Our molecular biology customers need to photograph stained gels and blots on the bench, without a darkroom. I'd like a gel documentation hood: a dark cabinet with a UV table on a drawer and a camera above it. It should take 200 by 200 mm gels, light them at about 302 nm at full or gentler strength, and catch the orange glow near 590 nm. White light is for framing and for plain pictures. UV runs five minutes at a time. I don't want stripes over 10%, and the gel's edges should get at least two thirds of the light in the middle. People should also be able to nudge the gel without moving the table.

The camera is fixed: 50 x 50 x 62 mm, USB, C-mount, with a 1/4-20 hole in its side. So is its motor zoom: 54 mm across the barrel, 116 long, 52 mm filter thread, no focus nearer than 1.2 m. Power is 230 V through a standard IEC lead. Keep the closed cabinet within 700 wide, 1,100 high and 450 deep, and under 40 kg. IEC 61010-1 applies: with everything open and 2 kg on the table, it mustn't tip at 10 degrees. UV must be off before anything has opened 5 mm, even if one contact sticks. One gloved hand should open it with under 40 N.

Expect spilt buffer, wiping with water and 70% ethanol, and rooms from 10 to 40 °C. Buffer mustn't reach the mains. A technician should change lamps with just a screwdriver and leave the safety parts alone. We'll build 1,500 a year at a middle price. We have a general metal and plastics workshop with an assembly line, and the usual suppliers of castings, mouldings, extrusions, rubber, glass and electronics.

**Design reasoning**

**What the brief fixes**

Three demands pull against each other: a lens that wants 1.2 m, a low and shallow cabinet, and a drawer that hangs out in front while the cabinet must stand at 10 degrees. UV and mains also sit directly under wet gels. I settle the camera's distance first, because it sets the height.

**Choices weighed**

| Question | Taken | Alternative | Why it loses |
|---|---|---|---|
| Focus | +1.5 dioptre close-up lens, straight down | Bare lens | 210 table + 1,200 + 116 lens + 62 camera = 1,588 mm high |
| | | Bare lens with a mirror | 450 depth less 178 of lens and camera leaves 272 level; the other 928 above the table makes 1,138 mm |
| UV source | Six 8 W tubes at 44 mm pitch | Four at 66 mm | Stripes of about 21% instead of 5% |
| Body | Steel chamber in vacuum-formed covers | Large injection-moulded body | Very large tools for 1,500 a year, and no earthed barrier |
| Balance | Heavy steel back | Separate ballast block | One more piece to make and fix; the back is needed anyway |

**Getting the picture**

The close-up lens focuses from 1/(1.5 + 1/1.2) = 0.43 m to 1/1.5 = 0.67 m. Its front stands 533 mm above the glass, or 548 with the camera at the top of its 15 mm lift. The lens slides in a foam sleeve fixed to the roof, which keeps light out.

Under the roof a slider carries two 44 mm openings, one with amber glass. A lever on top shifts it 56 mm, and a sprung ball holds each position. Amber glass stops UV and passes the glow. Two white lamp bars sit high on the side walls.

**Even UV under a wet gel**

The tubes' axes lie 31 mm below the glass's top. The stripe depth of a long row is about 4e^(-2π x 31/44) = 5%. Ridges sloped at 20 degrees in a bright aluminium pan return the downward light. A 5 mm band-pass glass passes UV and blocks the tubes' visible light. A second choke in series gives the gentler setting.

The window is 260 x 250 mm. The glass lies flush with the table on a padded steel ledge, and silicone only seals it. If the two side ledges carry everything and the 2 kg lies in the middle, glass and load give (9.1 N/8 + 19.6 N/4) x 266 = 1,606 N mm over 262 x 5²/6 = 1,092 mm³, or 1.5 MPa, against about 7 MPa usually allowed in optical glass.

The cover has an 8 mm front dam, side skirts, a rear drip edge and a gasket. What runs off inside the cabinet lands on a deck that covers the plinth's mains parts. Wiring passes it through sealed connectors. The silicone round the chamber's foot widens over the heads of the deck's four screws, and the post of the cord's clip is closed at the bottom; bare heads and a hollow post would let buffer creep down the threads to the mains.

**Drawer, door and balance**

Two 250 mm slides rated at 45 kg carry about 9 kg loaded (estimate). The door gives access to a gel in place; a stay stops it at 98 degrees.

The back plate is 3.42 mm thick. Against the general 1.21 mm sheet, that adds 0.24 m² x 2.21 mm x 7.85 = 4.2 kg, about 280 mm behind the front feet's leading edge. That gives 1.2 kg m of righting moment on the level and still about 0.9 at 10 degrees, far more than the small margin left there. Two straps can anchor the plinth to the bench.

Door and drawer close on magnets against foam squeezed from 10 to 7 mm:

- Drawer: 45 N magnet - 19 N foam + 4 N slides = 30 N.
- Door: (40 x 349 - 22 x 184)/367 = 27 N at the grip.

**Making UV fail dark**

The drawer carries two bolts, 48 mm apart, and the door one. Each reaches through a 10 mm hole and presses a switch by 1.8 mm. All three switches sit in series in the coil supply of two relays, one in live and one in neutral. Opening either panel drops both relays whatever the controller asks, and one welded relay contact can't keep the tubes lit. Nor can one switch contact that sticks at the drawer, where a single switch would let it. At the door it can, since the door has only one switch.

**Materials and processes at 1,500 a year**

| Pieces | Material | Process | What it asks of the shape |
|---|---|---|---|
| Front and rear shells, door skin, drawer front | ABS V0 | Vacuum formed, routed | 2 degrees of draft, round edges, no bosses; sawn blocks are bonded in |
| Chamber, plinth, deck, tray, door and drawer plates, mast | Steel DC01 | Laser, bend, spot weld, powder coat | One inside radius per gauge, reliefs, 16 mm laps |
| Drawer cover, glass frame | Stainless 304 | Laser, bend, coat | Flanges to weld under the table |
| Lamp pan | Aluminium 5052 | Laser, bend | Left bright |
| Slider; lever | Aluminium 6061 | Milled; turned | Round corners; thread relief |
| Hinge and stay pins | Stainless 303 | Turned | Clip groove |
| Light seals, gasket, glass pad | Foam, EPDM | Die cut; lens sleeve sawn from tube | Plain rings and frames |
| Seams, deck screws' heads, glass joint | Silicone | Poured in place | A corner or gap to fill, a head to cover |
| Keypad film | PET | Hot embossed, routed | Low sloped keys, no holes |
| Circuit boards | FR4 | Etched, placed, reflowed | Flat outline, drilled fixings |

Bought parts include the camera, lenses, UV filter, tubes and their gear, slides, magnets, switches, 12 V supply, fused inlet and connectors.

**Order of assembly**

1. Weld, coat and seal the chamber.
2. Fit feet and deck to the plinth. Wire the mains parts on a shelf and slide it in from behind.
3. Fit slider, lamps and switches; screw the chamber down, seal its foot and the screws' heads, and fit the slides.
4. Add mast, rear shell, front shell and keypad.
5. Hang the door and connect its stay.
6. Build the drawer on the bench, hang it on its slides, plug in its cord and push it home.
7. Fit the camera, set the three strikers, and test earth, insulation, each interlock switch by itself and light leaks.

**Check against the brief**

The model below doesn't yet have the moved feet, the door's second switch or the marks for centring the gel that this table calls for. It can't be released until it has all three.

| Target | Verdict |
|---|---|
| 200 x 200 gel | Met: 260 x 250 window. The corner view through the 44 mm openings is to be tested |
| 302 nm, two strengths; 590 nm glow; white light | Provided; picture quality, and darkness inside in a lit room, to be tested |
| Stripes and edges | To be tested. Estimate 5 to 7% stripes and 88% at a centred gel's front and rear edges; the window's own edges fall to about 65%, under two thirds, so the table needs marks to centre the gel. Its sides and corners, only 44 mm inside the tubes' ends, aren't in this estimate and are to be worked out |
| Five minutes of UV | To be tested. 60 W x 300 s/(6.6 kg x 500) is about 5 K. The cut-out opens at 55 °C, so continuous running in a 40 °C room would probably trip it |
| Nudging the gel in place | Met, through a 264 x 332 doorway |
| Given camera and lens | Met: 533 to 548 mm lies inside the focus range |
| 230 V, IEC lead | Met: C14 inlet rated at 10 A, for about 0.7 A |
| 700 x 1,100 x 450 | Met: 604 wide, 640 with both straps swung out; 965 high with the camera raised; 400 deep |
| Under 40 kg | Met by estimate, 32 to 35 kg; to be weighed |
| No tipping at 10 degrees | To be tested at 10 degrees; missed for someone leaning on the open drawer. Estimate 10.6, a thin margin. About 80 N down on the open drawer's front tips it unless strapped. The plinth must reach forward below the front shell and carry the front feet under the drawer; how far is to be worked out for someone leaning on it, within the 450 mm depth, and so is how the floor carries the feet past the plinth's upright front wall |
| UV off within 5 mm, one contact stuck | Missed in part. If a relay contact sticks, the other relay still cuts the tubes; if a switch contact sticks at the drawer, the drawer's other switch still drops both relays. At the door a stuck switch contact leaves UV on: the door must get a second switch in series with the first, and how it closes on a second bolt and light seal is to be worked out. Each switch is fully free after 1.8 mm at the drawer and 1.8 x 372/351 = 1.9 mm at the door's edge, which leaves 3.1 of the 5 mm for the relays; their release time on a fast pull is to be tested |
| Under 40 N | Door about 27 N. Drawer about 30 N, but a strong magnet or softer foam could exceed 40; both to be tested. The drawer magnet's pull must be capped below 40 + 19 - 4 = 55 N, and lower if the foam is softer |
| Spills, wiping, 10 to 40 °C | To be tested. Silicone over the heads of the deck's four screws, and a closed post under the cord's clip, keep buffer out of the threads that lead down to the mains |
| Lamp change | Met: four screws release the cover; the interlock stays untouched |
| IEC 61010-1 as a whole | To be tested |
| Middle price | Not costed; parts and tools are to be priced at 1,500 a year before release |

One trade-off remains in use. With the drawer out and the door shut, about 173 mm of the window's 250 mm depth is clear of the door's face. A 200 mm gel must slide under it, with 58 mm of headroom, or the door be opened first.

design.py (build123d, millimetres) builds the pieces and their assembly, and ends with product, the parts list, where each made piece names the folder of its shop programs. Its other words: bodies: what moves as one, the first standing still; joins: how the copies of a body hold; joints: a tree, each at 0 in the pose drawn; stops: copies that meet at the end of a range; loops: pins that close a linkage; followers: pushed along until they touch; springs: their two ends; order: each copy with the way it comes from, and how far; show: about six seconds of the product at work; along: threaded on before the wire is fixed; carries: the load of its use; yearly: how many are made in a year; spec: the ratings, loads, sizes and flows of such a product; harnesses: wires and cables with their ends, holds and runs, cut to length. Part 1 of 3:

FILE: design.py
"""Gel documentation hood: a dark steel chamber in vacuum-formed covers, with a UV transilluminator drawer, a door and a camera tower."""
import math
from functools import cache

from build123d import *


CUT, LOW, HIGH = Mode.SUBTRACT, (Align.CENTER, Align.CENTER, Align.MIN), (Align.CENTER, Align.CENTER, Align.MAX)
SIDES, UP, DOWN, FORE, AFT, RIGHT, LEFT = (1, -1), (0, 0, 1), (0, 0, -1), (0, -1, 0), (0, 1, 0), (1, 0, 0), (-1, 0, 0)

# ---- Formed covers. Each is drawn in its mould: x across, y up the product, z out of the seam.
WALL, REAR_WALL, DRAFT, RIM = 3, 3.5, 2, 6  # RIM: how far above the mould's plate a tub is trimmed
CROWN_ACROSS, CROWN_UP, CROWN_AT = 1500, 5000, 430  # every face is crowned both ways
BODY, CHEEK, DOOR, SPINE, GRIP = 48, 53, 65, 70, 75.5  # heights of the front's levels
BACK, BAND, GROOVE = 325, 330, 314  # and of the rear's
EDGE, SILL_EDGE, REAR_EDGE, CORNER, REAR_CORNER = 7, 6, 15, 12, 30
SHUT = 2  # gap round door and drawer
TOP, HOOD_TOP, SKIRT = 957, 762, 92
DOOR_LOW, DOOR_HIGH, DRAWER_LOW = 268, 650, 106
(DOOR_HALF, DOOR_WAIST, DOOR_R), (SPINE_HALF, SPINE_WAIST, SPINE_R) = (196, 380, 950), (79, 390, 3500)  # bowed edges: half width, where, radius
DRAWER_HIGH, ARCH = DOOR_LOW - SHUT, DOOR_HIGH + SHUT
FLANK = (222, 50), (290, 430)  # the lower side wall
BULGE, SHOULDER = ((288, 330), (305, 432), (204, 661)), ((197, ARCH + 1), (137, 759), (48, 886))
BLOCK, BLOCK_REACH, BOSS_D, PILOT, GLUE = (20, 8), 7, 10, (2.8, 1.7), 0.08  # fixing blocks and bosses, bonded in a jig that takes up the wall's scatter
GRIP_SPAN, GRIP_WINDOW, HANDLE_WINDOW = (348, 498), (100, 22, 46.5), (90, 22, 46)  # finger openings: long, high, above the seam
SCOOP, SCOOP_AT, SCOOP_TILT, SCOOP_FLOOR = (44, 70), (0, 160, 42), -14, 32  # the hollow under the drawer's handle: half width and length

# ---- Keypad, in its own plane on the right cheek
KEYPAD_AT, KEYPAD_TILT, FILM, EMBOSS, PCB, BOSS = (222, 470, 33), (-0.5, 8.5, 0), 0.254, 1.2, 1.6, 5.6  # the film is 10 mil stock
KEYPAD = [(-14, -122, 3), (37, -122, 3), (47, -25, 30), (-15, 138, 3), (-42, 138, 3), (-19, 10)]
LAMP_KEY, LENS_KEY, BUTTON_HOLE, LED_WINDOW = (28, 14), (18, 12), 7, 3.3
LAMP_KEYS = [(u, 82 - 20 * k) for k, u in enumerate((-12, -8, -5, -2, 0))]
LENS_KEYS = [(u, -34 - 20 * k) for k in range(4) for u in (-3, 17)]
BUTTONS = [(u + 2, v) for u, v in LAMP_KEYS + LENS_KEYS]
LEDS = [(-33, 127), (-30, 114), *[(u - 9, v) for u, v in LAMP_KEYS], *[(u - 5.5, v) for u, v in LENS_KEYS[-2:]]]
KEYPAD_BOARD, BOSSES, KEYPAD_PLUG = [*KEYPAD[:3], (17, 57), *KEYPAD[3:]], [(-18, 102), (23, 12), (34, -64), (7, -111)], (5, -14)

# ---- Sheet metal, drawn in place: y = 0 is the seam between the covers
T, THICK, HEAVY, BRIGHT = 1.21, 2.66, 3.42, 0.91  # sheet gauges; every inside radius is one thickness
BEND, LAP = 2 * T, 16
BREAK = 0.3  # brushed off the edges of panels that a hand meets and that are too large to tumble
SHORT_EDGE = 20  # shorter edges, at the bends' ends, are brushed too but drawn square
FOOT_H, PLINTH_W, PLINTH_FRONT, PLINTH_CHAMFER, PLINTH_TOP, LEDGE = 20, 205, 4, (35, 18), 92, 168
FLOOR = PLINTH_TOP + T
HALF, DEEP, EAVES, ROOF, ROOF_HALF = 196, 285, 540, 740, 120  # the chamber inside
REAR = DEEP + T
LEAN, SLOPE = math.degrees(math.atan2(HALF - ROOF_HALF, ROOF - EAVES)), math.hypot(HALF - ROOF_HALF, ROOF - EAVES)
DOORWAY, DRAWERWAY = (-124, 140, 293, 625), (-HALF, HALF, 120, 243)
GAP, FOAM, FOAM_W = 7, 10, 9  # door and drawer plates stand GAP off the front plate, on soft open-cell foam (2 kPa at this squeeze)
BEAD = 6  # of black sealant in the chamber's seams
STRAP, STRAP_PITCH, STRAP_AT = (140, 26), 20, (190, 69)  # one screw clamps each bench strap, at any angle

# ---- Drawer
SLIDE_L, SLIDE_DEEP, SLIDE_Y, SLIDE_Z, STROKE = 250, 12.7, 2, 158, 250
CABINET_HOLES, DRAWER_HOLES, RAIL_STOP, SLIDE_SLACK = (37, 133, 229), (35, 125, 215), 3, 0.4  # the slides want the drawer 0 to 1 narrow
DOOR_MAGNET, DRAWER_MAGNET = (25, 7), (22, 6)  # the drawer's has a rubber coat, which is its buffer
TRAY_W, TRAY_BACK, TRAY_LOW, TABLE = HALF - SLIDE_DEEP - SLIDE_SLACK, DEEP - DRAWER_MAGNET[1], 132, 210
SKIRT_H, DAM, DRIP = 20, 8, (2, 8)  # the cover's side skirts, its front lip, and its rear drip edge: off the tray, high
GASKET, GASKET_W, GASKET_SHUT, TRAY_LIP = 3, 5, 2, 8  # closed-cell foam between the cover and the tray's rim
LENS_Y, WINDOW, GLASS_LAP, GLASS, PAD, JOINT = 135, (260, 250), 6, 5, 2, 1.5
REBATE, GLASS_SEAT = GLASS_LAP + JOINT, TABLE - GLASS - PAD
PAN_Z, PAN_W, TUBES, TUBE_PITCH, PAN_FLAT, RIDGE = TRAY_LOW + 30, 155, 6, 44, 22, 20  # lamps and reflector
TUBE_Y = [LENS_Y + (k - (TUBES - 1) / 2) * TUBE_PITCH for k in range(TUBES)]
TUBE_D, TUBE_L, TUBE_UP, G5_PINS = 16, 288, 16, 4.75  # T5 tube with G5 caps
HOLDER_T, END_PLAY, PEG, STARTER_PIN, STARTER_TURN = 10, 0.6, (7, 12), 6.35, 60
HOLDER_X, STARTER_X = (TUBE_L + HOLDER_T) / 2 + END_PLAY, PAN_W + 11
BAY_Y = [y + TUBE_PITCH / 2 for y in TUBE_Y[::2]]
CHOKE, PREP_CHOKE = (85, 56, 26, 37), (150, 106, 28, 69)  # base, core, height, screws from the middle
CORD_FROM, CORD_TO, CABLE_D = (-160, 200), (0, 261), 6  # the clips of the drawer's cord, on the deck and under the tray

# ---- Door hinges and stay
PIVOT, PIN_D, LEAF_R, HINGE_Z, SWING = (-176, -44), 4, 5, (295, 465), 98
LEG, FOOT_FROM, NOTCH, WASHER, PIN_PLAY = (25.5, 39), 16, (7, 22), 0.8, 0.6
RIB = (20, 24)  # the door's leaves run on across it as ribs
STAY_AT, STAY_L, STAY_W, STAY_Y, SILL = (-85, 7), 205, 12, 17, (194, 26, 38)  # SILL: half length, depth, height
STAY_Z, SILL_TOP = HINGE_Z[0], HINGE_Z[0] - WASHER

# ---- Interlock: a bolt on the door and two on the drawer reach through holes too small for a finger, and each is set and locked
# to press a V3 switch in by PRESSED (it switches at 1.2 and ends at 2.2)
SWITCH_T, PLUNGER, PRESSED, STRIKER_Y, STRIKER_HOLE, STRIKER_SEAL, SPACER = 10.3, (6.3, 10.75), 1.8, 11, 10, 26, 16
DOOR_PIN_Z, DRAWER_PIN_Z, SWITCH_Y = 400, 220, STRIKER_Y + PLUNGER[1] - PRESSED
PIN_PITCH, SWITCHES = 48, ("door", "drawer", "second drawer")  # all in series, so that one of the drawer's may stick

# ---- Camera tower and filter slider
MAST, MAST_Y, WING = ((58, 660), (28, 945)), -20, (95, 216)
CAMERA, CAMERA_Z, LENS_D, LENS_OPENING = (50, 50, 62), 864, 54, 44
LENS_L, FILTER_THREAD, SLEEVE = 116, 52, (70, 52, 26)  # the lens slides in a foam sleeve over all of its lift
CHANNEL_W, CHANNEL_Y, CHANNEL_Z = 22, (70, LENS_Y - CAMERA[1] / 2), (866, 950)
KNOB_Y, KNOB_Z, GUIDE_Z, LIFT, SLOT_PLAY, THUMB_Z = 84, 892, 942, 15, 0.1, 895
SLIDER_X, SLIDER_Y, SLIDER_T, SHIFT, SLIDER_PLAY = (-34, 117), (78, 168), 10, 56, 0.6
AMBER_D, AMBER_T, AMBER_SEAT, LEVER_AT, LEVER_D, LEVER_L, DETENT_AT = 50, 3, (50.5, 4), (50, 88), 8, 72, (28, 119)
SLIDER_Z = ROOF - SLIDER_T

# ---- Plinth electrics: all stand on the socket panel's shelf, which draws out at the rear
SHELF_W, SHELF_Y, SHELF_Z = 176, 56, FOOT_H + 8
BOARD_X, BOARD_Y, BOARD_Z = (-115, 105), (148, 284), SHELF_Z + 8
BOARD_HOLES = [(x, y) for x in (-108, 98) for y in (155, 277)] + [(-8, 245)]
SOCKETS = {"Lens socket": 82, "Serial socket": 27, "Trigger socket": -11, "USB socket": -48, "Camera socket": -71, "Sync socket": -93}
SOCKET_PEGS = [("Serial socket", 23.55, 9.1, 3.2), ("Trigger socket", 5.1, 7.4, 2), ("Sync socket", 5.1, 7.4, 2), ("USB socket", 6, 6.8, 2.3),  # aside, back, hole
               ("Camera socket", 4.5, 5, 2.5), ("Camera socket", 0, 3, 1.6), ("Camera socket", 0, 6, 2.3), ("Camera socket", 0, 12, 3)]
SOCKET_Z, FLANGES = 6.5, {"Lens socket": 11, "USB socket": 10}  # the sockets' axes above the board; flange screws from the middle
BOARD_SOCKETS = list(SOCKETS)[1:]
INLET_X, INLET_Z, SUPPLY_AT = -148, 57, (80, 95)

# ---- The inlet's switch: in each pole, a sprung plunger in a stem of the rocker clicks over the fulcrum of a contact blade
ROCKER_AT, ROCKER_TILT, ROCKER_HEEL, ROCKER_PLAY, POLES = (0, 14, 2), 9, (8.2, -3), 0.1, (-3.5, 3.5)  # a heel lands on the well's floor at each end
TRUNNION, STEM, NOSE = (1.2, 14.6), (4.6, 7.6), (3, 4)  # the rocker's pivot, stems and plungers: across, long
FULCRUM, BLADE, BLADE_TILT, POLE_W = 9.5, (12, 4.8, 0.6), 9, 5  # FULCRUM: under the pivot
COIL_D, COIL_WIRE, COIL_SEAT = 2.8, 0.4, 0.8  # the springs have 8 active coils and a free length of 8
NOSE_REACH = (FULCRUM * math.cos(math.radians(BLADE_TILT)) - BLADE[2] - NOSE[0] / 2) / math.cos(math.radians(BLADE_TILT + ROCKER_TILT)) + NOSE[0] / 2
COIL_L = COIL_SEAT + NOSE_REACH - NOSE[1]


def at(x, y, z, way=(0, 0, 1), across=None):
    """A place whose z axis points along way: out of the work, for a screw."""
    return Location(Plane((x, y, z), x_dir=across, z_dir=way))


def door_x(z):
    return DOOR_HALF - DOOR_R + math.sqrt(DOOR_R**2 - (z - DOOR_WAIST) ** 2)


def spine_x(z):
    return SPINE_HALF - SPINE_R + math.sqrt(SPINE_R**2 - (z - SPINE_WAIST) ** 2)


def stay_x(angle):
    """Where the stay's pin stands in its slot, with the door open by an angle."""
    eye = Vector(PIVOT) + (Vector(STAY_AT) - Vector(PIVOT)).rotate(Axis.Z, -angle)
    return eye.X + math.sqrt(STAY_L**2 - (STAY_Y - eye.Y) ** 2)


def flank_x(z, line=FLANK):
    (x0, z0), (x1, z1) = line
    return x0 + (x1 - x0) * (z - z0) / (z1 - z0)


def curve(edge, z0, z1, r0=CORNER, r1=CORNER, off=0):
    return [(edge(z0) + off, z0, r0), (edge((z0 + z1) / 2) + off, (z0 + z1) / 2), (edge(z1) + off, z1, r1)]


def hand(points, side):
    return [(side * p[0], *p[1:]) for p in points]


def both(half):
    return half + hand(half, -1)[::-1]


def box(x0, x1, y0, y1, r=0):
    return [(x0, y0, r), (x1, y0, r), (x1, y1, r), (x0, y1, r)]


def oblong(start, end, r):
    """A bar or slot with round ends about two points."""
    a, b = Vector(start), Vector(end)
    along = (b - a).normalized() * r
    across = Vector(0, 0, 1).cross(along)
    return [(p.X, p.Y, *corner) for p, corner in ((a - across, [0]), (b - across, [0]), (b + along, []), (b + across, [0]), (a + across, [0]), (a - along, []))]


def outline(points, grow=0):
    """A face through corners (x, y, radius); a point without a radius is the middle of an arc."""
    if sum(p[0] * q[1] - p[1] * q[0] for p, q in zip(points, points[1:] + points[:1])) < 0:
        points = points[:1] + points[:0:-1]
    ring = points + points[:1]
    wire = Wire([Edge.make_line(p[:2], q[:2]) if len(q) == 3 else Edge.make_three_point_arc(p[:2], q, ring[k + 2][:2])
                 for k, (p, q) in enumerate(zip(ring, ring[1:])) if len(p) == 3])
    face = Face(wire.offset_2d(grow, Kind.INTERSECTION) if grow else wire)
    for x, y, r in (p for p in points if len(p) == 3 and p[2]):
        face = face.fillet_2d(r + grow, [face.vertices().sort_by_distance((x, y, 0))[0]])
    return face


def slab(points, z0, z1, plane=Plane.XY, grow=0):
    return Solid.extrude(plane.offset(z0) * outline(points, grow), plane.z_dir * (z1 - z0))


def holes(places, d, long=16):
    return [p * Solid.make_cylinder(d / 2, long, Plane.XY.offset(-long / 2)) for p in places]


def strip(path, z0, z1, plane, t=T):
    """Sheet bent along a path, with the metal on its left, from z0 to z1 across."""
    ways = [(Vector(q) - Vector(p)).normalized() for p, q in zip(path, path[1:])]
    near, far = [], []
    for p, a, b in zip(path, ways[:1] + ways, ways + ways[-1:]):
        turn, out = a.cross(b).Z, Vector(p) + Vector(0, 0, 1).cross(a + b) * t / (1 + a.dot(b))
        near.append((*p, 0 if a is b else 2 * t if turn > 0 else t))
        far.append((out.X, out.Y, 0 if a is b else t if turn > 0 else 2 * t))
    return slab(near + far[::-1], z0, z1, plane)


def pan(corners, walls, plane):
    """A floor within corners, anticlockwise, with a wall (high, lip turned in) bent up from each side that has one."""
    ways = [(Vector(q) - Vector(p)).normalized() for p, q in zip(corners, corners[1:] + corners[:1])]
    inward = [Vector(0, 0, 1).cross(w) for w in ways]
    inner = [Vector(p) + (inward[k - 1] + inward[k]) * BEND / (1 + ways[k - 1].dot(ways[k])) for k, p in enumerate(corners)]
    out = [slab([(p.X, p.Y, 0) for p in inner], 0, T)]
    reliefs = [0.6 * bool(walls[k - 1] and wall) for k, wall in enumerate(walls)] * 2
    for k, (p, q, wall) in enumerate(zip(inner, inner[1:] + inner[:1], walls)):
        if wall:
            path = [(BEND - wall[1], wall[0])] * bool(wall[1]) + [(BEND, wall[0]), (BEND, 0), (-1, 0)]
            out.append(strip([(-u, v) for u, v in path], reliefs[k], (q - p).length - reliefs[k + 1], Plane(p, x_dir=inward[k], z_dir=ways[k])))
    return plane * out[0].fuse(*out[1:])


# ================= Formed covers
FRONT_SIDE, REAR_SIDE, KEYPAD_PLANE = Location(Plane.XZ), at(0, -RIM, 0, (0, 1, 0), (-1, 0, 0)), Location(KEYPAD_AT, KEYPAD_TILT)
SHOULDERS = both([(*SHOULDER[0], 10), SHOULDER[1], (*SHOULDER[2], 14)])
FRONT_LEVELS = [  # outline, height, edge radius, and whether it stands on both sides
    (both(curve(spine_x, ARCH, TOP, 13, 13)), SPINE, EDGE),  # tower
    (both([(door_x(ARCH) + 2, ARCH + 0.5, CORNER), (133, 712), (93, 770, 14)]), DOOR, EDGE),
    (SHOULDERS, BODY, EDGE),
    (both([(flank_x(76) - 3, 76, 11), (flank_x(DRAWER_LOW), DRAWER_LOW - SHUT, 11)]), BODY, SILL_EDGE),  # sill
    ([(*BULGE[0], CORNER), (*BULGE[1], 150), (*BULGE[2], CORNER), *curve(door_x, BULGE[2][1], BULGE[0][1], off=SHUT)], CHEEK, EDGE, True),
    ([(flank_x(251), 251, CORNER), (flank_x(370), 370, CORNER), *curve(door_x, 370, DOOR_LOW, off=SHUT + 1)], BODY, EDGE, True)]
DOOR_OUTLINE = both(curve(door_x, DOOR_LOW, DOOR_HIGH))
DOOR_LEVELS = [(DOOR_OUTLINE, DOOR, EDGE), (both(curve(spine_x, DOOR_LOW, DOOR_HIGH)), SPINE, EDGE),
               ([(137, GRIP_SPAN[0], 30), *curve(door_x, *GRIP_SPAN, off=-1.5), (137, GRIP_SPAN[1], 30)], GRIP, EDGE)]
DRAWER_OUTLINE = both([(flank_x(DRAWER_LOW), DRAWER_LOW, CORNER), (flank_x(249), 249, CORNER), (door_x(DRAWER_HIGH) + 3, DRAWER_HIGH, 40)])
HANDLE_LOW, PAD_LOW = 206, 158
DRAWER_LEVELS = [(DRAWER_OUTLINE, BODY, EDGE), (both(curve(spine_x, HANDLE_LOW, DRAWER_HIGH, 15)) + [(0, HANDLE_LOW + 7)], SPINE, EDGE),
                 ([(58, PAD_LOW, 22), *curve(door_x, PAD_LOW, DRAWER_HIGH, 26, off=-1), (58, DRAWER_HIGH, CORNER)], DOOR, EDGE, True)]
BACK_LEVEL = both([(*FLANK[0], REAR_CORNER), (*FLANK[1], 100), (193, 657, 100), (135, HOOD_TOP, REAR_CORNER)]), BACK, REAR_EDGE
BAND_LEVEL = [(16, BULGE[0][1], REAR_CORNER), (*BULGE[0], REAR_CORNER), (*BULGE[1], 150), (*BULGE[2], REAR_CORNER), (16, BULGE[2][1], REAR_CORNER)], BAND, REAR_EDGE, True
FRONT_OPENING = both([(223, 108, 6), (223, 254, 4), (184, 262, 4), (193, 380, 100), (184, 510, 4), (153, 545, 4), (153, 645, 4)])
GRIP_OPENING = box(sum(GRIP_SPAN) / 2 - GRIP_WINDOW[0] / 2, sum(GRIP_SPAN) / 2 + GRIP_WINDOW[0] / 2, GRIP_WINDOW[2] - GRIP_WINDOW[1] / 2, GRIP_WINDOW[2] + GRIP_WINDOW[1] / 2, 5)
HANDLE_OPENING = box(HANDLE_WINDOW[2] - HANDLE_WINDOW[1] / 2, HANDLE_WINDOW[2] + HANDLE_WINDOW[1] / 2, -HANDLE_WINDOW[0] / 2, HANDLE_WINDOW[0] / 2, 5)
NOTCHES = [box(z + (THICK - NOTCH[0]) / 2, z + (THICK + NOTCH[0]) / 2, -2, NOTCH[1], 3) for z in HINGE_Z]
LEVER_SLOT = box(LEVER_AT[1] + RIM - 6, LEVER_AT[1] + RIM + 6, -LEVER_AT[0] - 6, SHIFT - LEVER_AT[0] + 6, 4)
DOOR_OPENINGS = [slab(GRIP_OPENING, 180, 200, Plane.YZ), *[slab(n, -200, -180, Plane.YZ) for n in NOTCHES]]
HANDLE_CUT = slab(HANDLE_OPENING, HANDLE_LOW, HANDLE_LOW + 16, Plane.ZX)
HOOD_OPENINGS = [slab(LEVER_SLOT, ROOF, HOOD_TOP, Plane.ZX), *holes([at(0, HOOD_TOP, LENS_Y + RIM, (0, 1, 0))], SLEEVE[0] + 2, 40)]


def swept(section, height):
    """A section swept up the product along the crown."""
    axis = Axis((0, 0, height - CROWN_UP), (1, 0, 0))
    return Pos(0, CROWN_AT, 0) * Solid.revolve(Plane.XZ * outline(section), 16, axis).rotate(axis, -8)


def level(points, height, edge, inset):
    """One raised level of a cover: drafted, crowned and rounded. An inset of WALL gives its inside."""
    radius, reach = CROWN_ACROSS - inset, 400
    shoulder = height - CROWN_ACROSS + math.sqrt(radius**2 - reach**2)
    with BuildPart() as part:
        extrude(outline(points, -inset), amount=height + 1, taper=DRAFT)
        add(swept([(reach, -99, 0), (reach, shoulder, 0), (0, height - inset), (-reach, shoulder, 0), (-reach, -99, 0)], height), mode=Mode.INTERSECT)
        fillet(faces().filter_by(GeomType.TORUS).edges(), edge - inset)
    return part.part


def relief(levels, inset):
    with BuildPart() as part:
        for points, height, edge, *paired in levels:
            one = level(points, height, edge, inset)
            add([one, one.mirror(Plane.YZ)] if paired else one)
    return part.part


def front_form(inset):
    with BuildPart() as part:
        add(relief(FRONT_LEVELS, inset))
        floor = outline(KEYPAD, 0.5 + 0.22 * inset)
        add(KEYPAD_PLANE * Pos(0, 0, -inset) * Solid.make_loft([floor.outer_wire(), Pos(0, 0, 6) * floor.outer_wire().offset_2d(13)], True), mode=CUT)
    return part.part


def rear_form(inset):
    half = 11 + 0.36 * inset
    with BuildPart() as part:
        add(level(*BACK_LEVEL, inset))
        add(swept(both([(half, GROOVE - inset, 8 + inset), (half + 30, GROOVE - inset + 25, 0)]), BACK), mode=CUT)  # the cables' groove
        fillet(edges(Select.NEW), 10 - inset)
        add(relief([BAND_LEVEL], inset))
    return part.part


def door_form(inset):
    return relief(DOOR_LEVELS, inset)


def drawer_form(inset):
    with BuildPart() as part:
        add(level(*DRAWER_LEVELS[0], inset))
        ramp = Location(SCOOP_AT, (SCOOP_TILT, 0, 0)) * Pos(0, 0, -inset) * outline(box(-SCOOP[0], SCOOP[0], -8, SCOOP[1]), 0.41 * inset)
        scoop = extrude(ramp, amount=20, taper=-45, mode=Mode.PRIVATE)
        add(scoop.split(Plane.XY.offset(SCOOP_FLOOR - inset)), mode=CUT)
        add(relief(DRAWER_LEVELS[1:], inset))
        fillet(faces().filter_by(Plane.XY).sort_by(Axis.Z)[-1].edges().sort_by(Axis.Y)[-1], 2.5 + inset)
    return part.part


def front_trim():
    """The narrow lip that is left round the front shell."""
    with BuildSketch() as lip:
        add([outline(hand(one[0], s), 2.5) for one in FRONT_LEVELS for s in SIDES[:len(one) - 2]])
        add(outline(both([(flank_x(90), 90, 0), (flank_x(300), 300, 0), (190, 660, 0)])))
        wire = lip.faces()[0].outer_wire()
    return Face(wire.offset_2d(4).offset_2d(-4))


def make_front_shell():
    with BuildPart() as shell:
        extrude(front_trim(), amount=WALL, dir=(0, 0, 1))
        add(front_form(0))
        add(front_form(WALL), mode=CUT)
        add(slab(FRONT_OPENING, 0, WALL), mode=CUT)
        add(holes([FRONT_SIDE.inverse() * p for p in PLACES["Shell screw"]], 4.5), mode=CUT)
        add(holes([KEYPAD_PLANE * Pos(p) for p in BUTTONS], BUTTON_HOLE, 8) + holes([KEYPAD_PLANE * Pos(p) for p in LEDS], LED_WINDOW, 8), mode=CUT)
    return shell.part


def make_rear_shell():
    with BuildPart() as shell:
        add(rear_form(0))
        add(rear_form(REAR_WALL), mode=CUT)
        add(slab(box(-400, 400, SKIRT, TOP), RIM + 0.3, 400), mode=Mode.INTERSECT)
        add(HOOD_OPENINGS, mode=CUT)
    return shell.part


def tub(form, openings):
    with BuildPart() as skin:
        add(form(0))
        add(form(WALL), mode=CUT)
        split(bisect_by=Plane.XY.offset(RIM))
        add(openings, mode=CUT)
    return skin.part


def make_door_skin():
    return tub(door_form, DOOR_OPENINGS)


def make_drawer_front():
    return tub(drawer_form, HANDLE_CUT)


def make_block():
    with BuildPart() as block:
        with BuildSketch(Plane.XZ):  # its outer end suits the wall's draft
            Polygon((-BLOCK_REACH, 0), (BLOCK_REACH, 0), (BLOCK_REACH - BLOCK[1] * math.tan(math.radians(DRAFT)), BLOCK[1]), (-BLOCK_REACH, BLOCK[1]), align=None)
        extrude(amount=BLOCK[0] / 2, both=True)
        Hole(PILOT[0] / 2)
    return block.part


def make_ring(d, bore, high):
    with BuildPart() as ring:
        Cylinder(d / 2, high, align=LOW)
        if bore:
            Hole(bore / 2)
    return ring.part


def make_boss():
    return make_ring(BOSS_D, PILOT[1], BOSS - GLUE)


def key_pads(inset):
    """The embossed keys; an inset of FILM gives their underside."""
    with BuildPart() as pads:
        for (long, high), corner, places in ((LAMP_KEY, 4, LAMP_KEYS), (LENS_KEY, 5.5, LENS_KEYS)):
            with BuildSketch(Plane.XY.offset(FILM - inset)):
                with Locations(*places):
                    RectangleRounded(long - inset, high - inset, corner - inset / 2)
            extrude(amount=EMBOSS, taper=45)
    return pads.part


def make_keypad_film():  # one closed film: the lamps shine through windows in its print
    with BuildPart() as film:
        add(slab(KEYPAD, 0, FILM))
        add(key_pads(0))
        add(key_pads(FILM), mode=CUT)
    return film.part


def make_board(points, screws, screw_hole, pegs=()):
    with BuildPart() as board:
        add(slab(points, 0, PCB))
        for x, y, d in [*[(*p, screw_hole) for p in screws], *pegs]:
            with Locations((x, y)):
                Hole(d / 2)
    return board.part


def make_keypad_board():
    return make_board(KEYPAD_BOARD, BOSSES, 2.5)


def make_control_board():
    return make_board(box(*BOARD_X, *BOARD_Y, 2), BOARD_HOLES, 3.2, [(SOCKETS[name] + aside, BOARD_Y[1] - y, d) for name, x, y, d in SOCKET_PEGS for aside in {x, -x}])


# ================= Sheet metal
def sheet(parts, *cuts):
    """One blank: its panels and flanges, less the openings and holes."""
    with BuildPart() as part:
        add(parts)
        for cut in cuts:
            add(cut, mode=CUT)
    return part.part


def broken(blank, edge, t=T):
    """A blank with its cut edges broken on both sides; an edge of 0 leaves it as it is cut."""
    rim = [e for face in blank.faces() if any(abs(e.length - t) < 0.001 for e in face.edges()) for e in face.edges()]
    return blank.chamfer(edge, None, [e for e in rim if rim.count(e) == 1 and e.length > SHORT_EDGE]) if edge else blank


def clear(*names, d=4.5):
    return holes([p for name in names for p in PLACES[name]], d, 14)


def seats(host):
    """The holes of what is pressed into a piece."""
    return [hole for name, (where, d) in PRESSED_IN.items() if where == host for hole in holes(PLACES[name], d, 8)]


def hinge_holes():
    return clear("Hinge washer", d=5.5)  # wide, so that the door's gaps can be set


def peg_holes(*names):
    return [p * slab(box(-PEG[0] / 2 - 0.1, PEG[0] / 2 + 0.1, -PEG[1] / 2 - 0.1, PEG[1] / 2 + 0.1), -3, 1) for name in names for p in PLACES[name]]


def make_plinth(edge=BREAK):
    w, (cx, cy), high = PLINTH_W, PLINTH_CHAMFER, PLINTH_TOP - FOOT_H
    corners = [(cx - w, PLINTH_FRONT), (w - cx, PLINTH_FRONT), (w, PLINTH_FRONT + cy), (w, REAR), (-w, REAR), (-w, PLINTH_FRONT + cy)]
    plain, lipped = (high, 0), (high, w - LEDGE)
    vents = [slab(box(x - 2, x + 2, SHELF_Y - 36, SHELF_Y - 6, 1.9), FOOT_H, FOOT_H + T) for x in range(30, 131, 10)]
    blank = sheet(pan(corners, [plain, plain, lipped, plain, lipped, plain], Plane.XY.offset(FOOT_H)),
                  slab(box(-SHELF_W - 2, SHELF_W + 2, SHELF_Z, PLINTH_TOP - 8, 1.5), -REAR, -DEEP, Plane.XZ), vents)
    return sheet(broken(blank, edge), seats("Plinth"))


def make_socket_panel(edge=BREAK):
    """The rear panel, bent forward into a shelf whose front lip stands on the plinth's floor."""
    z = BOARD_Z + PCB + SOCKET_Z
    openings = {"Serial socket": (54, 11, 3), "USB socket": (13, 13, 1)}
    cuts = [box(x - w / 2, x + w / 2, z - h / 2, z + h / 2, r) for name, x in SOCKETS.items() if name in openings for w, h, r in [openings[name]]]
    cuts.append(box(INLET_X - 13.75, INLET_X + 13.75, INLET_Z - 23.75, INLET_Z + 23.75, 2))  # IEC C14 inlet with switch
    shelf = [strip([(SHELF_Y + T, SHELF_Z), (REAR + T, SHELF_Z), (REAR + T, INLET_Z)], -SHELF_W, SHELF_W, Plane.YZ),
             strip([(SHELF_Y, FOOT_H + T), (SHELF_Y, SHELF_Z), (SHELF_Y + LAP, SHELF_Z)], LAP - SHELF_W, SHELF_W - LAP, Plane.YZ)]
    return sheet([broken(slab(box(2 - PLINTH_W, PLINTH_W - 2, SHELF_Z + BEND, PLINTH_TOP - 1, 2), -REAR - T, -REAR, Plane.XZ), edge), *shelf], [slab(c, -REAR - T, -REAR, Plane.XZ) for c in cuts],
                 holes([at(x, REAR, z, AFT) for name, x in SOCKETS.items() if name not in openings], 13), clear("Panel screw"), clear("Supply screw", "Flange screw", d=3.4), seats("Socket panel"))


def make_strap():
    with BuildPart() as strap:
        add(slab(box(0, STRAP[0], -STRAP[1] / 2, STRAP[1] / 2, 2), -T, 0))
        with Locations(*[(x, 0) for x in range(STRAP_PITCH // 2, STRAP[0], STRAP_PITCH)]):
            Hole(5 / 2)
    return strap.part


def make_deck(edge=BREAK):
    return sheet(broken(slab(box(-PLINTH_W, PLINTH_W, 0, REAR, 2), PLINTH_TOP, FLOOR), edge), clear("Deck screw"), seats("Deck"), clear("Socket nut", d=16.2))


def make_front_plate():
    edge = both([(225, FLOOR, 3), (270, 340, 20), (270, 500, 20), (217, 620, 5), (170, 660, 20), (130, ROOF + T, 5)])
    return sheet(slab(edge, -T, 0, Plane.XZ), [slab(round_about(w), -T, 0, Plane.XZ) for w in (DOORWAY, DRAWERWAY, KEYPAD_WAY)],
                 holes(STRIKER_WAYS, STRIKER_HOLE), seats("Front plate"), hinge_holes(), clear("Mast screw"), clear("Rear screw", d=4))


def make_sill_rail():
    """An angle under the doorway: it backs the lower hinge, and the end of its slot stops the stay."""
    (half, deep, high), r = SILL, PIN_D / 2 + 0.2
    slot = oblong((stay_x(SWING) + r - PIN_R, STAY_Y), (max(map(stay_x, range(SWING))) + 2, STAY_Y), r)
    return sheet(strip([(deep, SILL_TOP), (T, SILL_TOP), (T, SILL_TOP - high)], -half, half, Plane.YZ, THICK), slab(slot, SILL_TOP - THICK, SILL_TOP), hinge_holes())


def make_jamb_plate():
    return sheet(slab(box(-SILL[0], DOORWAY[0] - 2, HINGE_Z[0] + 2, HINGE_Z[1] + 25, 3), -T - THICK, -T, Plane.XZ), hinge_holes())


def make_wall(side):
    """A side of the chamber: upright, then leaning in, with laps to the deck, the front plate and the back plate."""
    short, slope = SLOPE - 2, Plane((HALF, 0, EAVES), x_dir=AFT, z_dir=(ROOF_HALF - HALF, 0, ROOF - EAVES))
    top = slope.origin + slope.z_dir * short
    laps = [(DEEP - T, LAP - T), (DEEP - T, 0), (T, 0), (T, -LAP)]
    wall = sheet([strip([(LEDGE, FLOOR), (HALF + T, FLOOR), (HALF + T, EAVES + T * math.tan(math.radians(LEAN / 2))), tuple(top - slope.y_dir * T)[::2]], BEND - DEEP, -T - BEND, Plane.XZ),
                  strip(laps, FLOOR + 4, EAVES - 4, Plane((HALF, 0, 0), x_dir=AFT, z_dir=UP)), strip(laps, 4, short - 4, slope)])
    if side < 0:
        return sheet(wall.mirror(Plane.YZ), seats("Wall"), clear("Deck screw"))
    return sheet(wall, seats("Wall"), seats("Right wall"), clear("Deck screw"), clear("Grommet", d=GROMMET[0]))


def make_right_wall():
    return make_wall(1)


def make_left_wall():
    return make_wall(-1)


def make_roof():
    lean = math.radians(LEAN)
    ridge = ROOF_HALF + T / math.cos(lean)
    eaves = (ridge + LAP * math.sin(lean), ROOF - LAP * math.cos(lean))
    lever = box(LEVER_AT[0] - SHIFT - LEVER_D / 2, LEVER_AT[0] + LEVER_D / 2, LEVER_AT[1] - 4.5, LEVER_AT[1] + 4.5, 3)  # its ends stop the lever
    return sheet([strip([(-eaves[0], eaves[1]), (-ridge, ROOF), (ridge, ROOF), eaves], BEND - DEEP, -T - BEND, Plane.XZ),
                  strip([(DEEP, ROOF - LAP), (DEEP, ROOF + T), (T, ROOF + T), (T, ROOF - LAP)], LAP - ROOF_HALF, ROOF_HALF - LAP, Plane.YZ)],
                 slab(lever, ROOF, ROOF + T), holes([Pos(0, LENS_Y, ROOF)], LENS_OPENING), seats("Roof"))


def make_back_plate(edge=BREAK):  # heavy: it is the drawer's stop, and balances the open door and drawer
    return sheet(broken(slab(both([(HALF + T, FLOOR, 0), (HALF + T, EAVES, 0), (ROOF_HALF + T, ROOF + T, 2)]), -DEEP - HEAVY, -DEEP, Plane.XZ), edge, HEAVY), seats("Back plate"))


def make_slider_guide():
    y0, y1, floor = SLIDER_Y[0] - 0.5, SLIDER_Y[1] + 0.5, SLIDER_Z - SLIDER_PLAY
    path = [(y0 - LAP - T, ROOF - T), (y0 - T, ROOF - T), (y0 - T, floor - T), (y1 + T, floor - T), (y1 + T, ROOF - T), (y1 + LAP + T, ROOF - T)]
    return sheet(strip(path, SLIDER_X[0] - SHIFT - 2, SLIDER_X[1] + 2, Plane.YZ), clear("Guide screw"), holes([Pos(0, LENS_Y, floor)], LENS_OPENING),
                 holes([Pos(DETENT_AT[0] - x, DETENT_AT[1], floor) for x in (0, SHIFT)], 1.9))  # the ball's two seats


def make_mast(edge=BREAK):
    """A tapered hat section: its wings lie on the front plate, and close and hold the shell's shoulders."""
    (w0, z0), (w1, z1) = MAST
    side, root = (-MAST_Y - BEND, 0), Plane((w0, 0, z0), x_dir=AFT, z_dir=(w1 - w0, 0, z1 - z0))
    with BuildPart() as wing:
        add(strip([(-2 * BEND, 0), (-T, 0), (-T, -WING[0])], 0, WING[1], root))
        add(slab(SHOULDERS, 0, -MAST_Y, Plane.XZ, -WALL - 1), mode=Mode.INTERSECT)
        mirror(about=Plane.YZ)
    channel = pan([(-w0, z0), (w0, z0), (w1, z1), (-w1, z1)], [None, side, None, side], Plane((0, MAST_Y, 0), x_dir=LEFT, z_dir=AFT))
    return sheet([broken(blank, edge) for blank in (channel, *wing.solids())], seats("Mast"), clear("Tower screw", d=4))


def make_camera_arm():
    x = CHANNEL_W - T
    return sheet(strip([(-16, MAST_Y + T), (x, MAST_Y + T), (x, KNOB_Y + 16)], KNOB_Z - 9, GUIDE_Z + 8, Plane.XY, THICK), seats("Camera arm"))


def make_camera_channel():
    (y0, y1), (z0, z1), w = CHANNEL_Y, CHANNEL_Z, CHANNEL_W
    guides = [oblong((KNOB_Y, z - LIFT + SLOT_PLAY), (KNOB_Y, z - SLOT_PLAY), 3 + SLOT_PLAY) for z in (KNOB_Z, GUIDE_Z)]
    return sheet([strip([(w, y0), (w, y1), (-w, y1), (-w, y0)], z0 + BEND, z1, Plane.XY), strip([(y0 + 6, z0), (y1, z0), (y1, z0 + 9)], BEND - w, w - BEND, Plane.YZ)],
                 [slab(g, w - T, w, Plane.YZ) for g in guides], slab(oblong((0, THUMB_Z - 15), (0, THUMB_Z + 45), 3.3), -y1, T - y1, Plane.XZ),
                 holes([Pos(0, y0 + 20, z0)], 6.6))


def make_door_plate():
    slots = [slab(box(-210, PIVOT[0] + LEG[1] + 3, z - 1.5, z + THICK + 1.5, 2), GAP, GAP + T, Plane.XZ) for z in HINGE_Z]
    return sheet(slab(DOOR_OUTLINE, GAP, GAP + T, Plane.XZ, -4.5), slots, clear("Door screw", d=4), seats("Door plate"))


def make_frame_leaf():
    (x, y), r = PIVOT, LEAF_R
    lug = [(x, y - r, 0), (x + LEG[1], y - r, 6), (x + LEG[1], -10, 0), (x + FOOT_FROM, -10, 0), (x + LEG[0], -20, 3), (x + LEG[0], y + r + 2, 2), (x + 10, y + r + 2, 3), (x, y + r, 0), (x - r, y)]
    return sheet([strip([(0, -36), (0, THICK), (-10, THICK)], x + FOOT_FROM, x + LEG[1], Plane.YZ, THICK), slab(lug, 0, THICK)],
                 holes([Pos(PIVOT)], PIN_D), holes(LEAF_STUDS, 4))


def make_door_leaf():
    (x, y), r, back, z = PIVOT, LEAF_R, -GAP - T, THICK + WASHER
    lug = [(x - r, y, 0), (x, y - r), (x + r, y, 0), (x + 19, back - RIB[0], 0), (x - r, back - RIB[0], 0)]
    return sheet([strip([(back - RIB[0], z), (back, z), (back, z + RIB[1])], x - r, r - x, Plane.YZ, THICK), slab(lug, z, z + THICK)], holes([Pos(PIVOT)], PIN_D))


def make_stay():
    ends = STAY_AT, (stay_x(0), STAY_Y)
    return sheet(slab(oblong(*ends, STAY_W / 2), STAY_Z, STAY_Z + THICK), seats("Stay"), clear("Stay pin", d=PIN_D + 0.2))


def make_stay_bracket():
    (x, y), z = STAY_AT, STAY_Z + THICK + WASHER
    return sheet(strip([(-GAP, z + RIB[1]), (-GAP, z), (y + 7, z)], x - 15, x + 15, Plane.YZ, THICK), clear("Stay nut", d=4.3))


def make_tray():  # its four corners are welded shut; they are drawn open
    corners = [(-TRAY_W, -GAP), (TRAY_W, -GAP), (TRAY_W, TRAY_BACK), (-TRAY_W, TRAY_BACK)]
    return sheet(pan(corners, [(TABLE - T - GASKET_SHUT - TRAY_LOW, lip) for lip in (TRAY_LIP, 0, 0, 0)], Plane.XY.offset(TRAY_LOW)), seats("Tray"),
                 peg_holes("Starter holder", "Terminal block"), clear("Cord grommet", d=CORD_GROMMET[0]))


def make_drawer_plate():
    return sheet(slab(DRAWER_OUTLINE, GAP, GAP + T, Plane.XZ, -4), clear("Drawer screw", d=4), seats("Drawer plate"))


def window(grow=0, r=3):
    return box(-WINDOW[0] / 2 - grow, WINDOW[0] / 2 + grow, LENS_Y - WINDOW[1] / 2 - grow, LENS_Y + WINDOW[1] / 2 + grow, r)


def make_cover():
    """With the drawer out and its four screws undone, it is raised at the front and drawn off over the drawer's face."""
    w, front, back, under = TRAY_W + 0.3, 0.5 - GAP, TRAY_BACK + DRIP[0], TABLE - T
    return sheet([strip([(-w, TABLE - SKIRT_H), (-w, under), (w, under), (w, TABLE - SKIRT_H)], T - back, -front - BEND, Plane.XZ),
                  strip([(front, TABLE + DAM), (front, under), (back, under), (back, TABLE - DRIP[1])], 2 - w, w - 2, Plane.YZ)], slab(window(REBATE), under, TABLE), clear("Cover screw"))


def make_glass_frame():
    """A hat section under the cover: the glass lies on its ledge, level with the table."""
    x, y, top, low = WINDOW[0] / 2 + REBATE + T, WINDOW[1] / 2 + REBATE, TABLE - 2 * T, GLASS_SEAT - T
    half = [(x, low), (x + top - low, top), (x + top - low + LAP, top)]
    return sheet(strip(hand(half, -1)[::-1] + half, -LENS_Y - y, y - LENS_Y, Plane.XZ), slab(window(), low, GLASS_SEAT))


def make_reflector():
    """Flats under the tubes, inverted-V ridges between them, and a wing at each end."""
    half, rise = PAN_FLAT / 2, (TUBE_PITCH - PAN_FLAT) / 2 * math.tan(math.radians(RIDGE))
    path = [p for y in TUBE_Y for p in ((y - half, PAN_Z), (y + half, PAN_Z), (y + TUBE_PITCH / 2, PAN_Z + rise))]
    return sheet(strip([(TUBE_Y[0] - TUBE_PITCH / 2, PAN_Z + rise)] + path, -PAN_W, PAN_W, Plane.YZ, BRIGHT), peg_holes("Lamp holder"), clear("Reflector screw"))


# ================= Glass, seals, slider, turned pieces
def make_uv_glass():
    return slab(window(GLASS_LAP, 3 - JOINT), TABLE - GLASS, TABLE)


def make_glass_pad():
    return sheet(slab(window(REBATE), GLASS_SEAT, TABLE - GLASS), slab(window(), GLASS_SEAT, TABLE))


def make_glass_joint():
    return sheet(slab(window(REBATE), TABLE - GLASS, TABLE), make_uv_glass())


def tray_rim(inset=0):
    return box(inset - TRAY_W, TRAY_W - inset, TRAY_LIP - GAP - GASKET_W + inset, TRAY_BACK + 0.5 - inset, 1)


def make_cover_gasket():  # drawn free; the tray's rim squeezes it by a third
    return sheet(slab(tray_rim(), 0, GASKET), slab(tray_rim(GASKET_W), 0, GASKET))


def arch_bead(y):
    """Sealant in the corner between a plate and the walls and roof: it fills the reliefs at the eaves and the ridge."""
    arch = lambda low: both([(HALF, low, 0), (HALF, EAVES, 0), (ROOF_HALF, ROOF, 0)])
    return sheet(slab(arch(EAVES - LAP), -y - BEAD, -y, Plane.XZ, 1), slab(arch(FLOOR), -DEEP, 0, Plane.XZ, 2 - BEAD), make_right_wall(), make_left_wall(), make_roof())


def make_front_bead():
    return arch_bead(T)


def make_rear_bead():
    return arch_bead(DEEP - BEAD)


def make_floor_bead():
    """Sealant round the chamber's foot: it keeps light out, and spills out of the plinth."""
    runs = [box(-HALF, HALF, y, y + BEAD) for y in (T, DEEP - BEAD)] + [hand(box(LEDGE + 2 - BEAD, LEDGE + 2, T, DEEP), s) for s in SIDES]
    caps = put("Deck washer", make_ring(16, 0, BEAD - T))  # over the deck screws' heads
    return sheet([slab(run, FLOOR, FLOOR + BEAD) for run in runs] + caps, make_right_wall(), make_left_wall(),
                 put("Deck washer", make_ring(8, 0, TOOTHED)), put("Deck screw", make_bolt(4, 8)))


def round_about(way, grow=0):
    return box(way[0] - grow, way[1] + grow, way[2] - grow, way[3] + grow, 3 + grow)


def make_seal(way):  # drawn free; the shut plate squeezes it by 30 %
    return sheet(slab(round_about(way, FOAM_W), 0, FOAM), slab(round_about(way), 0, FOAM))


def make_door_seal():
    return make_seal(DOORWAY)


def make_drawer_seal():
    return make_seal(DRAWERWAY)


def make_striker_seal():
    return make_ring(STRIKER_SEAL, STRIKER_HOLE, FOAM)


def make_lens_seal():
    return make_ring(*SLEEVE)


def make_amber_glass():
    return make_ring(AMBER_D, 0, AMBER_T)


SLIDER = box(*SLIDER_X, *SLIDER_Y, 4)


def make_slider():
    with BuildPart() as slider:
        add(slab(SLIDER, 0, SLIDER_T))
        with Locations((0, LENS_Y, SLIDER_T), (SHIFT, LENS_Y, SLIDER_T)):
            CounterBoreHole(LENS_OPENING / 2, AMBER_SEAT[0] / 2, AMBER_SEAT[1])
        with Locations(LEVER_AT):
            Hole(5 / 2)  # M5
        with Locations(DETENT_AT):
            Hole(4 / 2)  # M4
    return slider.part


def turned(profile):
    with BuildPart() as part:
        with BuildSketch(Plane.XZ):
            Polygon((0, profile[0][1]), *profile, (0, profile[-1][1]), align=None)
        revolve(axis=Axis.Z)
    return part.part


LEVER = [(2, -9), (2.5, -8.5), (2.5, -1.5), (1.9, -1.5), (1.9, 0), (LEVER_D / 2, 0), (LEVER_D / 2, LEVER_L - 1.5), (LEVER_D / 2 - 1.5, LEVER_L)]  # M5 with a relief
PIN_GRIP, PIN_R = 2 * THICK + WASHER, PIN_D / 2 - 0.03
PIN = [(PIN_R - 0.3, -2.9), (PIN_R, -2.6), (PIN_R, -PIN_PLAY - 0.7), (1.6, -PIN_PLAY - 0.7), (1.6, -PIN_PLAY), (PIN_R, -PIN_PLAY), (PIN_R, PIN_GRIP), (3.5, PIN_GRIP), (3.5, PIN_GRIP + 1.5)]  # groove for DIN 6799 3.2


def make_lever():
    return turned(LEVER)


def make_hinge_pin():
    return turned(PIN)


# ================= Bought parts
HEADS = {2.2: (4.2, 1.8), 3: (5.6, 2.4), 3.5: (6.6, 2.9), 4: (8, 3.1), 6: (12, 4.6)}
CLINCH = {3: (6.3, 1.5, 4.2), 4: (7.9, 2, 5.4), 6: (11, 4, 8.7)}
HEXAGONS = {3: (5.5, 2, 2.4), 4: (7, 2.8, 3.2), 16: (19, None, 2.8)}  # across flats, head, nut
GROMMET, CORD_GROMMET, TOOTHED, TIE_H, PLUG_ELBOW = (12, 8), (25, 19), 0.5, 4, (29, 0, 26)


@cache
def make_screw(d, long, head=None):
    across, high = head or HEADS[d]
    with BuildPart() as screw:
        Cylinder(across / 2, high, align=LOW)
        fillet(edges().sort_by(Axis.Z)[-1], high / 2)
        with Locations((0, 0, high), Location((0, 0, high), (0, 0, 90))):
            Box(d, d / 5, high, mode=CUT)
        Cylinder(d / 2, long, align=HIGH)
    return screw.part


def make_countersunk_screw():
    return turned([(1.5, -8), (1.5, -1.86), (3.36, 0)])


@cache
def make_clinch_nut(d):
    across, high, shank = CLINCH[d]
    return sheet([make_ring(across, d, high), Pos(0, 0, -0.9) * make_ring(shank, d, 0.9)])


def hexagon(d, high):
    with BuildPart() as head:
        with BuildSketch():
            RegularPolygon(HEXAGONS[d][0] / 2, 6, major_radius=False)
        extrude(amount=high)
    return head.part


def make_nut(d):
    return sheet(hexagon(d, HEXAGONS[d][2]), holes([Pos()], d))


def make_lock_nut():
    return sheet([make_nut(4), make_ring(6.6, 4, 5)])


def make_bolt(d, long):
    return sheet([hexagon(d, HEXAGONS[d][1]), Pos(0, 0, -long) * make_ring(d, 0, long)])


def make_tie_mount():
    return sheet([slab(box(-4, 4, -3, 3, 1), 0, TIE_H), Pos(0, 0, -0.9) * make_ring(5.4, 0, 0.9)], slab(box(-2, 2, -3, 3), 1, TIE_H - 1.2))


def make_m12_socket():  # IEC 61076-2: M12 x 1 for the plug, M16 x 1.5 in the panel, with a sealing ring under its flange
    return sheet(turned([(8, -9), (8, -3), (10, -3), (10, 0), (8, 0), (8, 10)]), Pos(0, 0, 1) * make_ring(12, 8.4, 9))


def make_m12_plug():  # its threaded ring turns on the elbow; they are drawn as one
    arm, _, high = PLUG_ELBOW
    return sheet([turned([(6, 0), (6, 8.5), (10, 8.5), (10, 14), (9.5, 14), (9.5, high + 8), (8, high + 9.5)]), at(0, 0, high, RIGHT) * make_ring(16, 0, arm)],
                 make_ring(8.7, 0, 9), holes([at(*PLUG_ELBOW, RIGHT)], 6.5))


def make_e_clip():
    return sheet(make_ring(7, 3.2, 0.6), slab(box(0, 4, -1.35, 1.35), 0, 1))


def make_foot():
    return sheet(turned([(14, -FOOT_H), (16.2, 2 - FOOT_H), (19, 0)]), holes([Pos()], 6.4, 50), holes([Pos(0, 0, -FOOT_H)], 13, 2 * (FOOT_H - FOOT_SEAT)))

def make_grommet(hole, bore):  # its skin is pierced and closes round the wires against light; it is drawn open
    r = hole / 2
    return sheet(turned([(r - 1, -3.5), (r + 1.3, -1.5), (r, -1.5), (r, 0), (r + 2, 0), (r + 2, 2)]), holes([Pos()], bore))


def make_cable_clip():
    r, band = CABLE_D / 2, 1.2
    with BuildPart() as clip:
        with BuildSketch(Plane.XZ):
            Rectangle(16, CLIP_LEGS, align=(Align.MIN, Align.MIN))
            with Locations((0, r + band)):
                Circle(r + band)
                Circle(r, mode=CUT)
        extrude(amount=5, both=True)
        with Locations((CLIP_SCREW, 0)):
            Hole(2.2)
    return clip.part


def make_clip_standoff():  # blind: its closed end keeps spills out of the plinth
    return sheet(make_ring(7.1, 0, CLIP_POST), holes([Pos(0, 0, CLIP_POST)], 4, 20))


def make_magnet(d, high):
    return turned([(2, -6), (2, 0), (d / 2, 0), (d / 2, high)])


def rail(high, web, lip, turned_in, back, front):
    """One rolled rail of a ball slide: its length along -x, its depth along z."""
    low, deep, way = min(web, lip), abs(lip - web), 1 if web < lip else -1
    rooms = [box(1.2 + turned_in - high / 2, high / 2 - 1.2 - turned_in, low + 1.2 * way, low + deep + 1.2 * way), box(1.2 - high / 2, high / 2 - 1.2, low + 1.2, low + deep - 1.2)]
    return sheet(slab(box(-high / 2, high / 2, low, low + deep), back, front, Plane.YZ), *[slab(room, back, front, Plane.YZ) for room in rooms])


def balls(y, middle, long, d=3.5):
    """Two rows of balls, drawn as bars, or their tracks."""
    return holes([at(middle, s * y, 7.6, RIGHT) for s in SIDES], d, long)


def rail_lug(ahead, z):
    """One of the pair that ends the middle rail's run."""
    return Pos(ahead + 3 - SLIDE_L, 0, z) * slab(box(0, RAIL_STOP, 6, 11), 0, 1.8)


def make_cabinet_rail():
    return sheet([rail(45, 0, SLIDE_DEEP - 1.8, 1.5, -SLIDE_L, 0), slab(box(-SLIDE_L, 1.2 - SLIDE_L, -7.5, 7.5), 0, SLIDE_DEEP - 3), rail_lug(RAIL_STOP + STROKE / 2, 1.2)],
                 balls(20, 0, 3 * SLIDE_L, 3.6), holes([Pos(-x, 0) for x in CABINET_HOLES], 4.5))


def make_middle_rail():
    return sheet([rail(37.4, 3.4, SLIDE_DEEP - 1.4, 1.5, 3 - SLIDE_L, -1), *balls(20, -0.74 * SLIDE_L, 0.44 * SLIDE_L), *balls(16.2, -0.26 * SLIDE_L, 0.44 * SLIDE_L),
                  slab(box(-RAIL_STOP, -1, -4, 4), 3.4, 7.5), rail_lug(0, 1.6)],
                 holes([Pos(-x, 0) for x in CABINET_HOLES], 10))


def make_drawer_rail():
    return sheet(rail(29.8, SLIDE_DEEP, 5.2, 0, 3 - SLIDE_L, 0), balls(16.2, 0, 3 * SLIDE_L, 3.6), holes([Pos(-x, 0, SLIDE_DEEP) for x in DRAWER_HOLES], 4.5))


def make_rail_latch():
    """The springy release lever in the drawer rail: it rides in over the middle rail's stop, and butts against it on the way out."""
    tip, web = -RAIL_STOP - STROKE / 2, SLIDE_DEEP - 1.2
    return slab([(tip, 6.3, 0), (tip, 7.5, 0), (tip - 30, web, 0), (tip - 42, web, 0), (tip - 42, web - 1.2, 0), (tip - 30, web - 1.2, 0)], -4, 4, Plane.XZ)


def make_switch():
    tabs = [slab(b, SWITCH_T / 2 - 2.4, SWITCH_T / 2 + 2.4) for b in (box(-9.25, -8.75, -16, -7), box(13, 22, -1.75, -1.25), box(13, 22, 4.25, 4.75))]
    return sheet([slab(box(-13.9, 13.9, -7.95, 7.95, 1), 0, SWITCH_T), *tabs], holes([Pos(p) for p in SWITCH_HOLES], 3.1, 30), holes([at(PLUNGER[0], 7.95, SWITCH_T / 2, AFT)], 3.4, 12))


def make_plunger():
    with BuildPart() as plunger:
        with Locations(at(*PLUNGER, SWITCH_T / 2, FORE)):
            Cylinder(1.6, 6, align=LOW)
        fillet(edges().group_by(Axis.Y)[-1], 1)
    return plunger.part


def saddle(half, lift=0):
    """The slopes to both sides of a contact blade's fulcrum, seen from the rocker's pivot."""
    return [(x, lift - FULCRUM - abs(x) * math.tan(math.radians(BLADE_TILT)), 0) for x in (-half, 0, half)]


def make_inlet():
    mouth = [(-12.3, -21.8, 0), (12.3, -21.8, 0), (12.3, -10.2, 0), (7.3, -5.2, 0), (-7.3, -5.2, 0), (-12.3, -10.2, 0)]
    pins = [(-7, -15.5), (7, -15.5), (0, -11.5)]
    floor, half = ROCKER_AT[2] + Vector(ROCKER_HEEL).rotate(Axis.Z, -ROCKER_TILT).Y, BLADE[0] / 2 + ROCKER_PLAY
    with BuildPart() as inlet:
        add([slab(both([(15.5, -25.75, 2), (26, 0, 5), (15.5, 25.75, 2)]), 0, 3), slab(box(-13.55, 13.55, -23.55, 23.55, 2.3), -24, 0)])
        add([slab(mouth, -13.5, 3), slab(box(-9.6, 9.6, 7.5, 20.5), floor, 3), slab(box(-12, 12, -3.7, 4.3), 2.5, 3)], mode=CUT)  # C14 mouth, rocker's well, fuse drawer
        with Locations(ROCKER_AT):  # a chamber for each pole, and the pivot's seats
            add([slab([*saddle(half), (half, 0, 0), (-half, 0, 0)], y - POLE_W / 2, y + POLE_W / 2, Plane.XZ) for y in POLES], mode=CUT)
            add(holes([at(0, 0, 0, AFT)], TRUNNION[0] + ROCKER_PLAY, TRUNNION[1] + 2 * ROCKER_PLAY), mode=CUT)
        add([slab(box(x - 1, x + 1, y - 2, y + 2), -14, 1.5) for x, y in pins] + [slab(box(x - 0.4, x + 0.4, y - 2.4, y + 2.4), -32, -24) for x, y in INLET_TABS])
        with Locations((-20, 0, 3), (20, 0, 3)):
            CounterSinkHole(1.7, 3.36, counter_sink_angle=90)
    return inlet.part
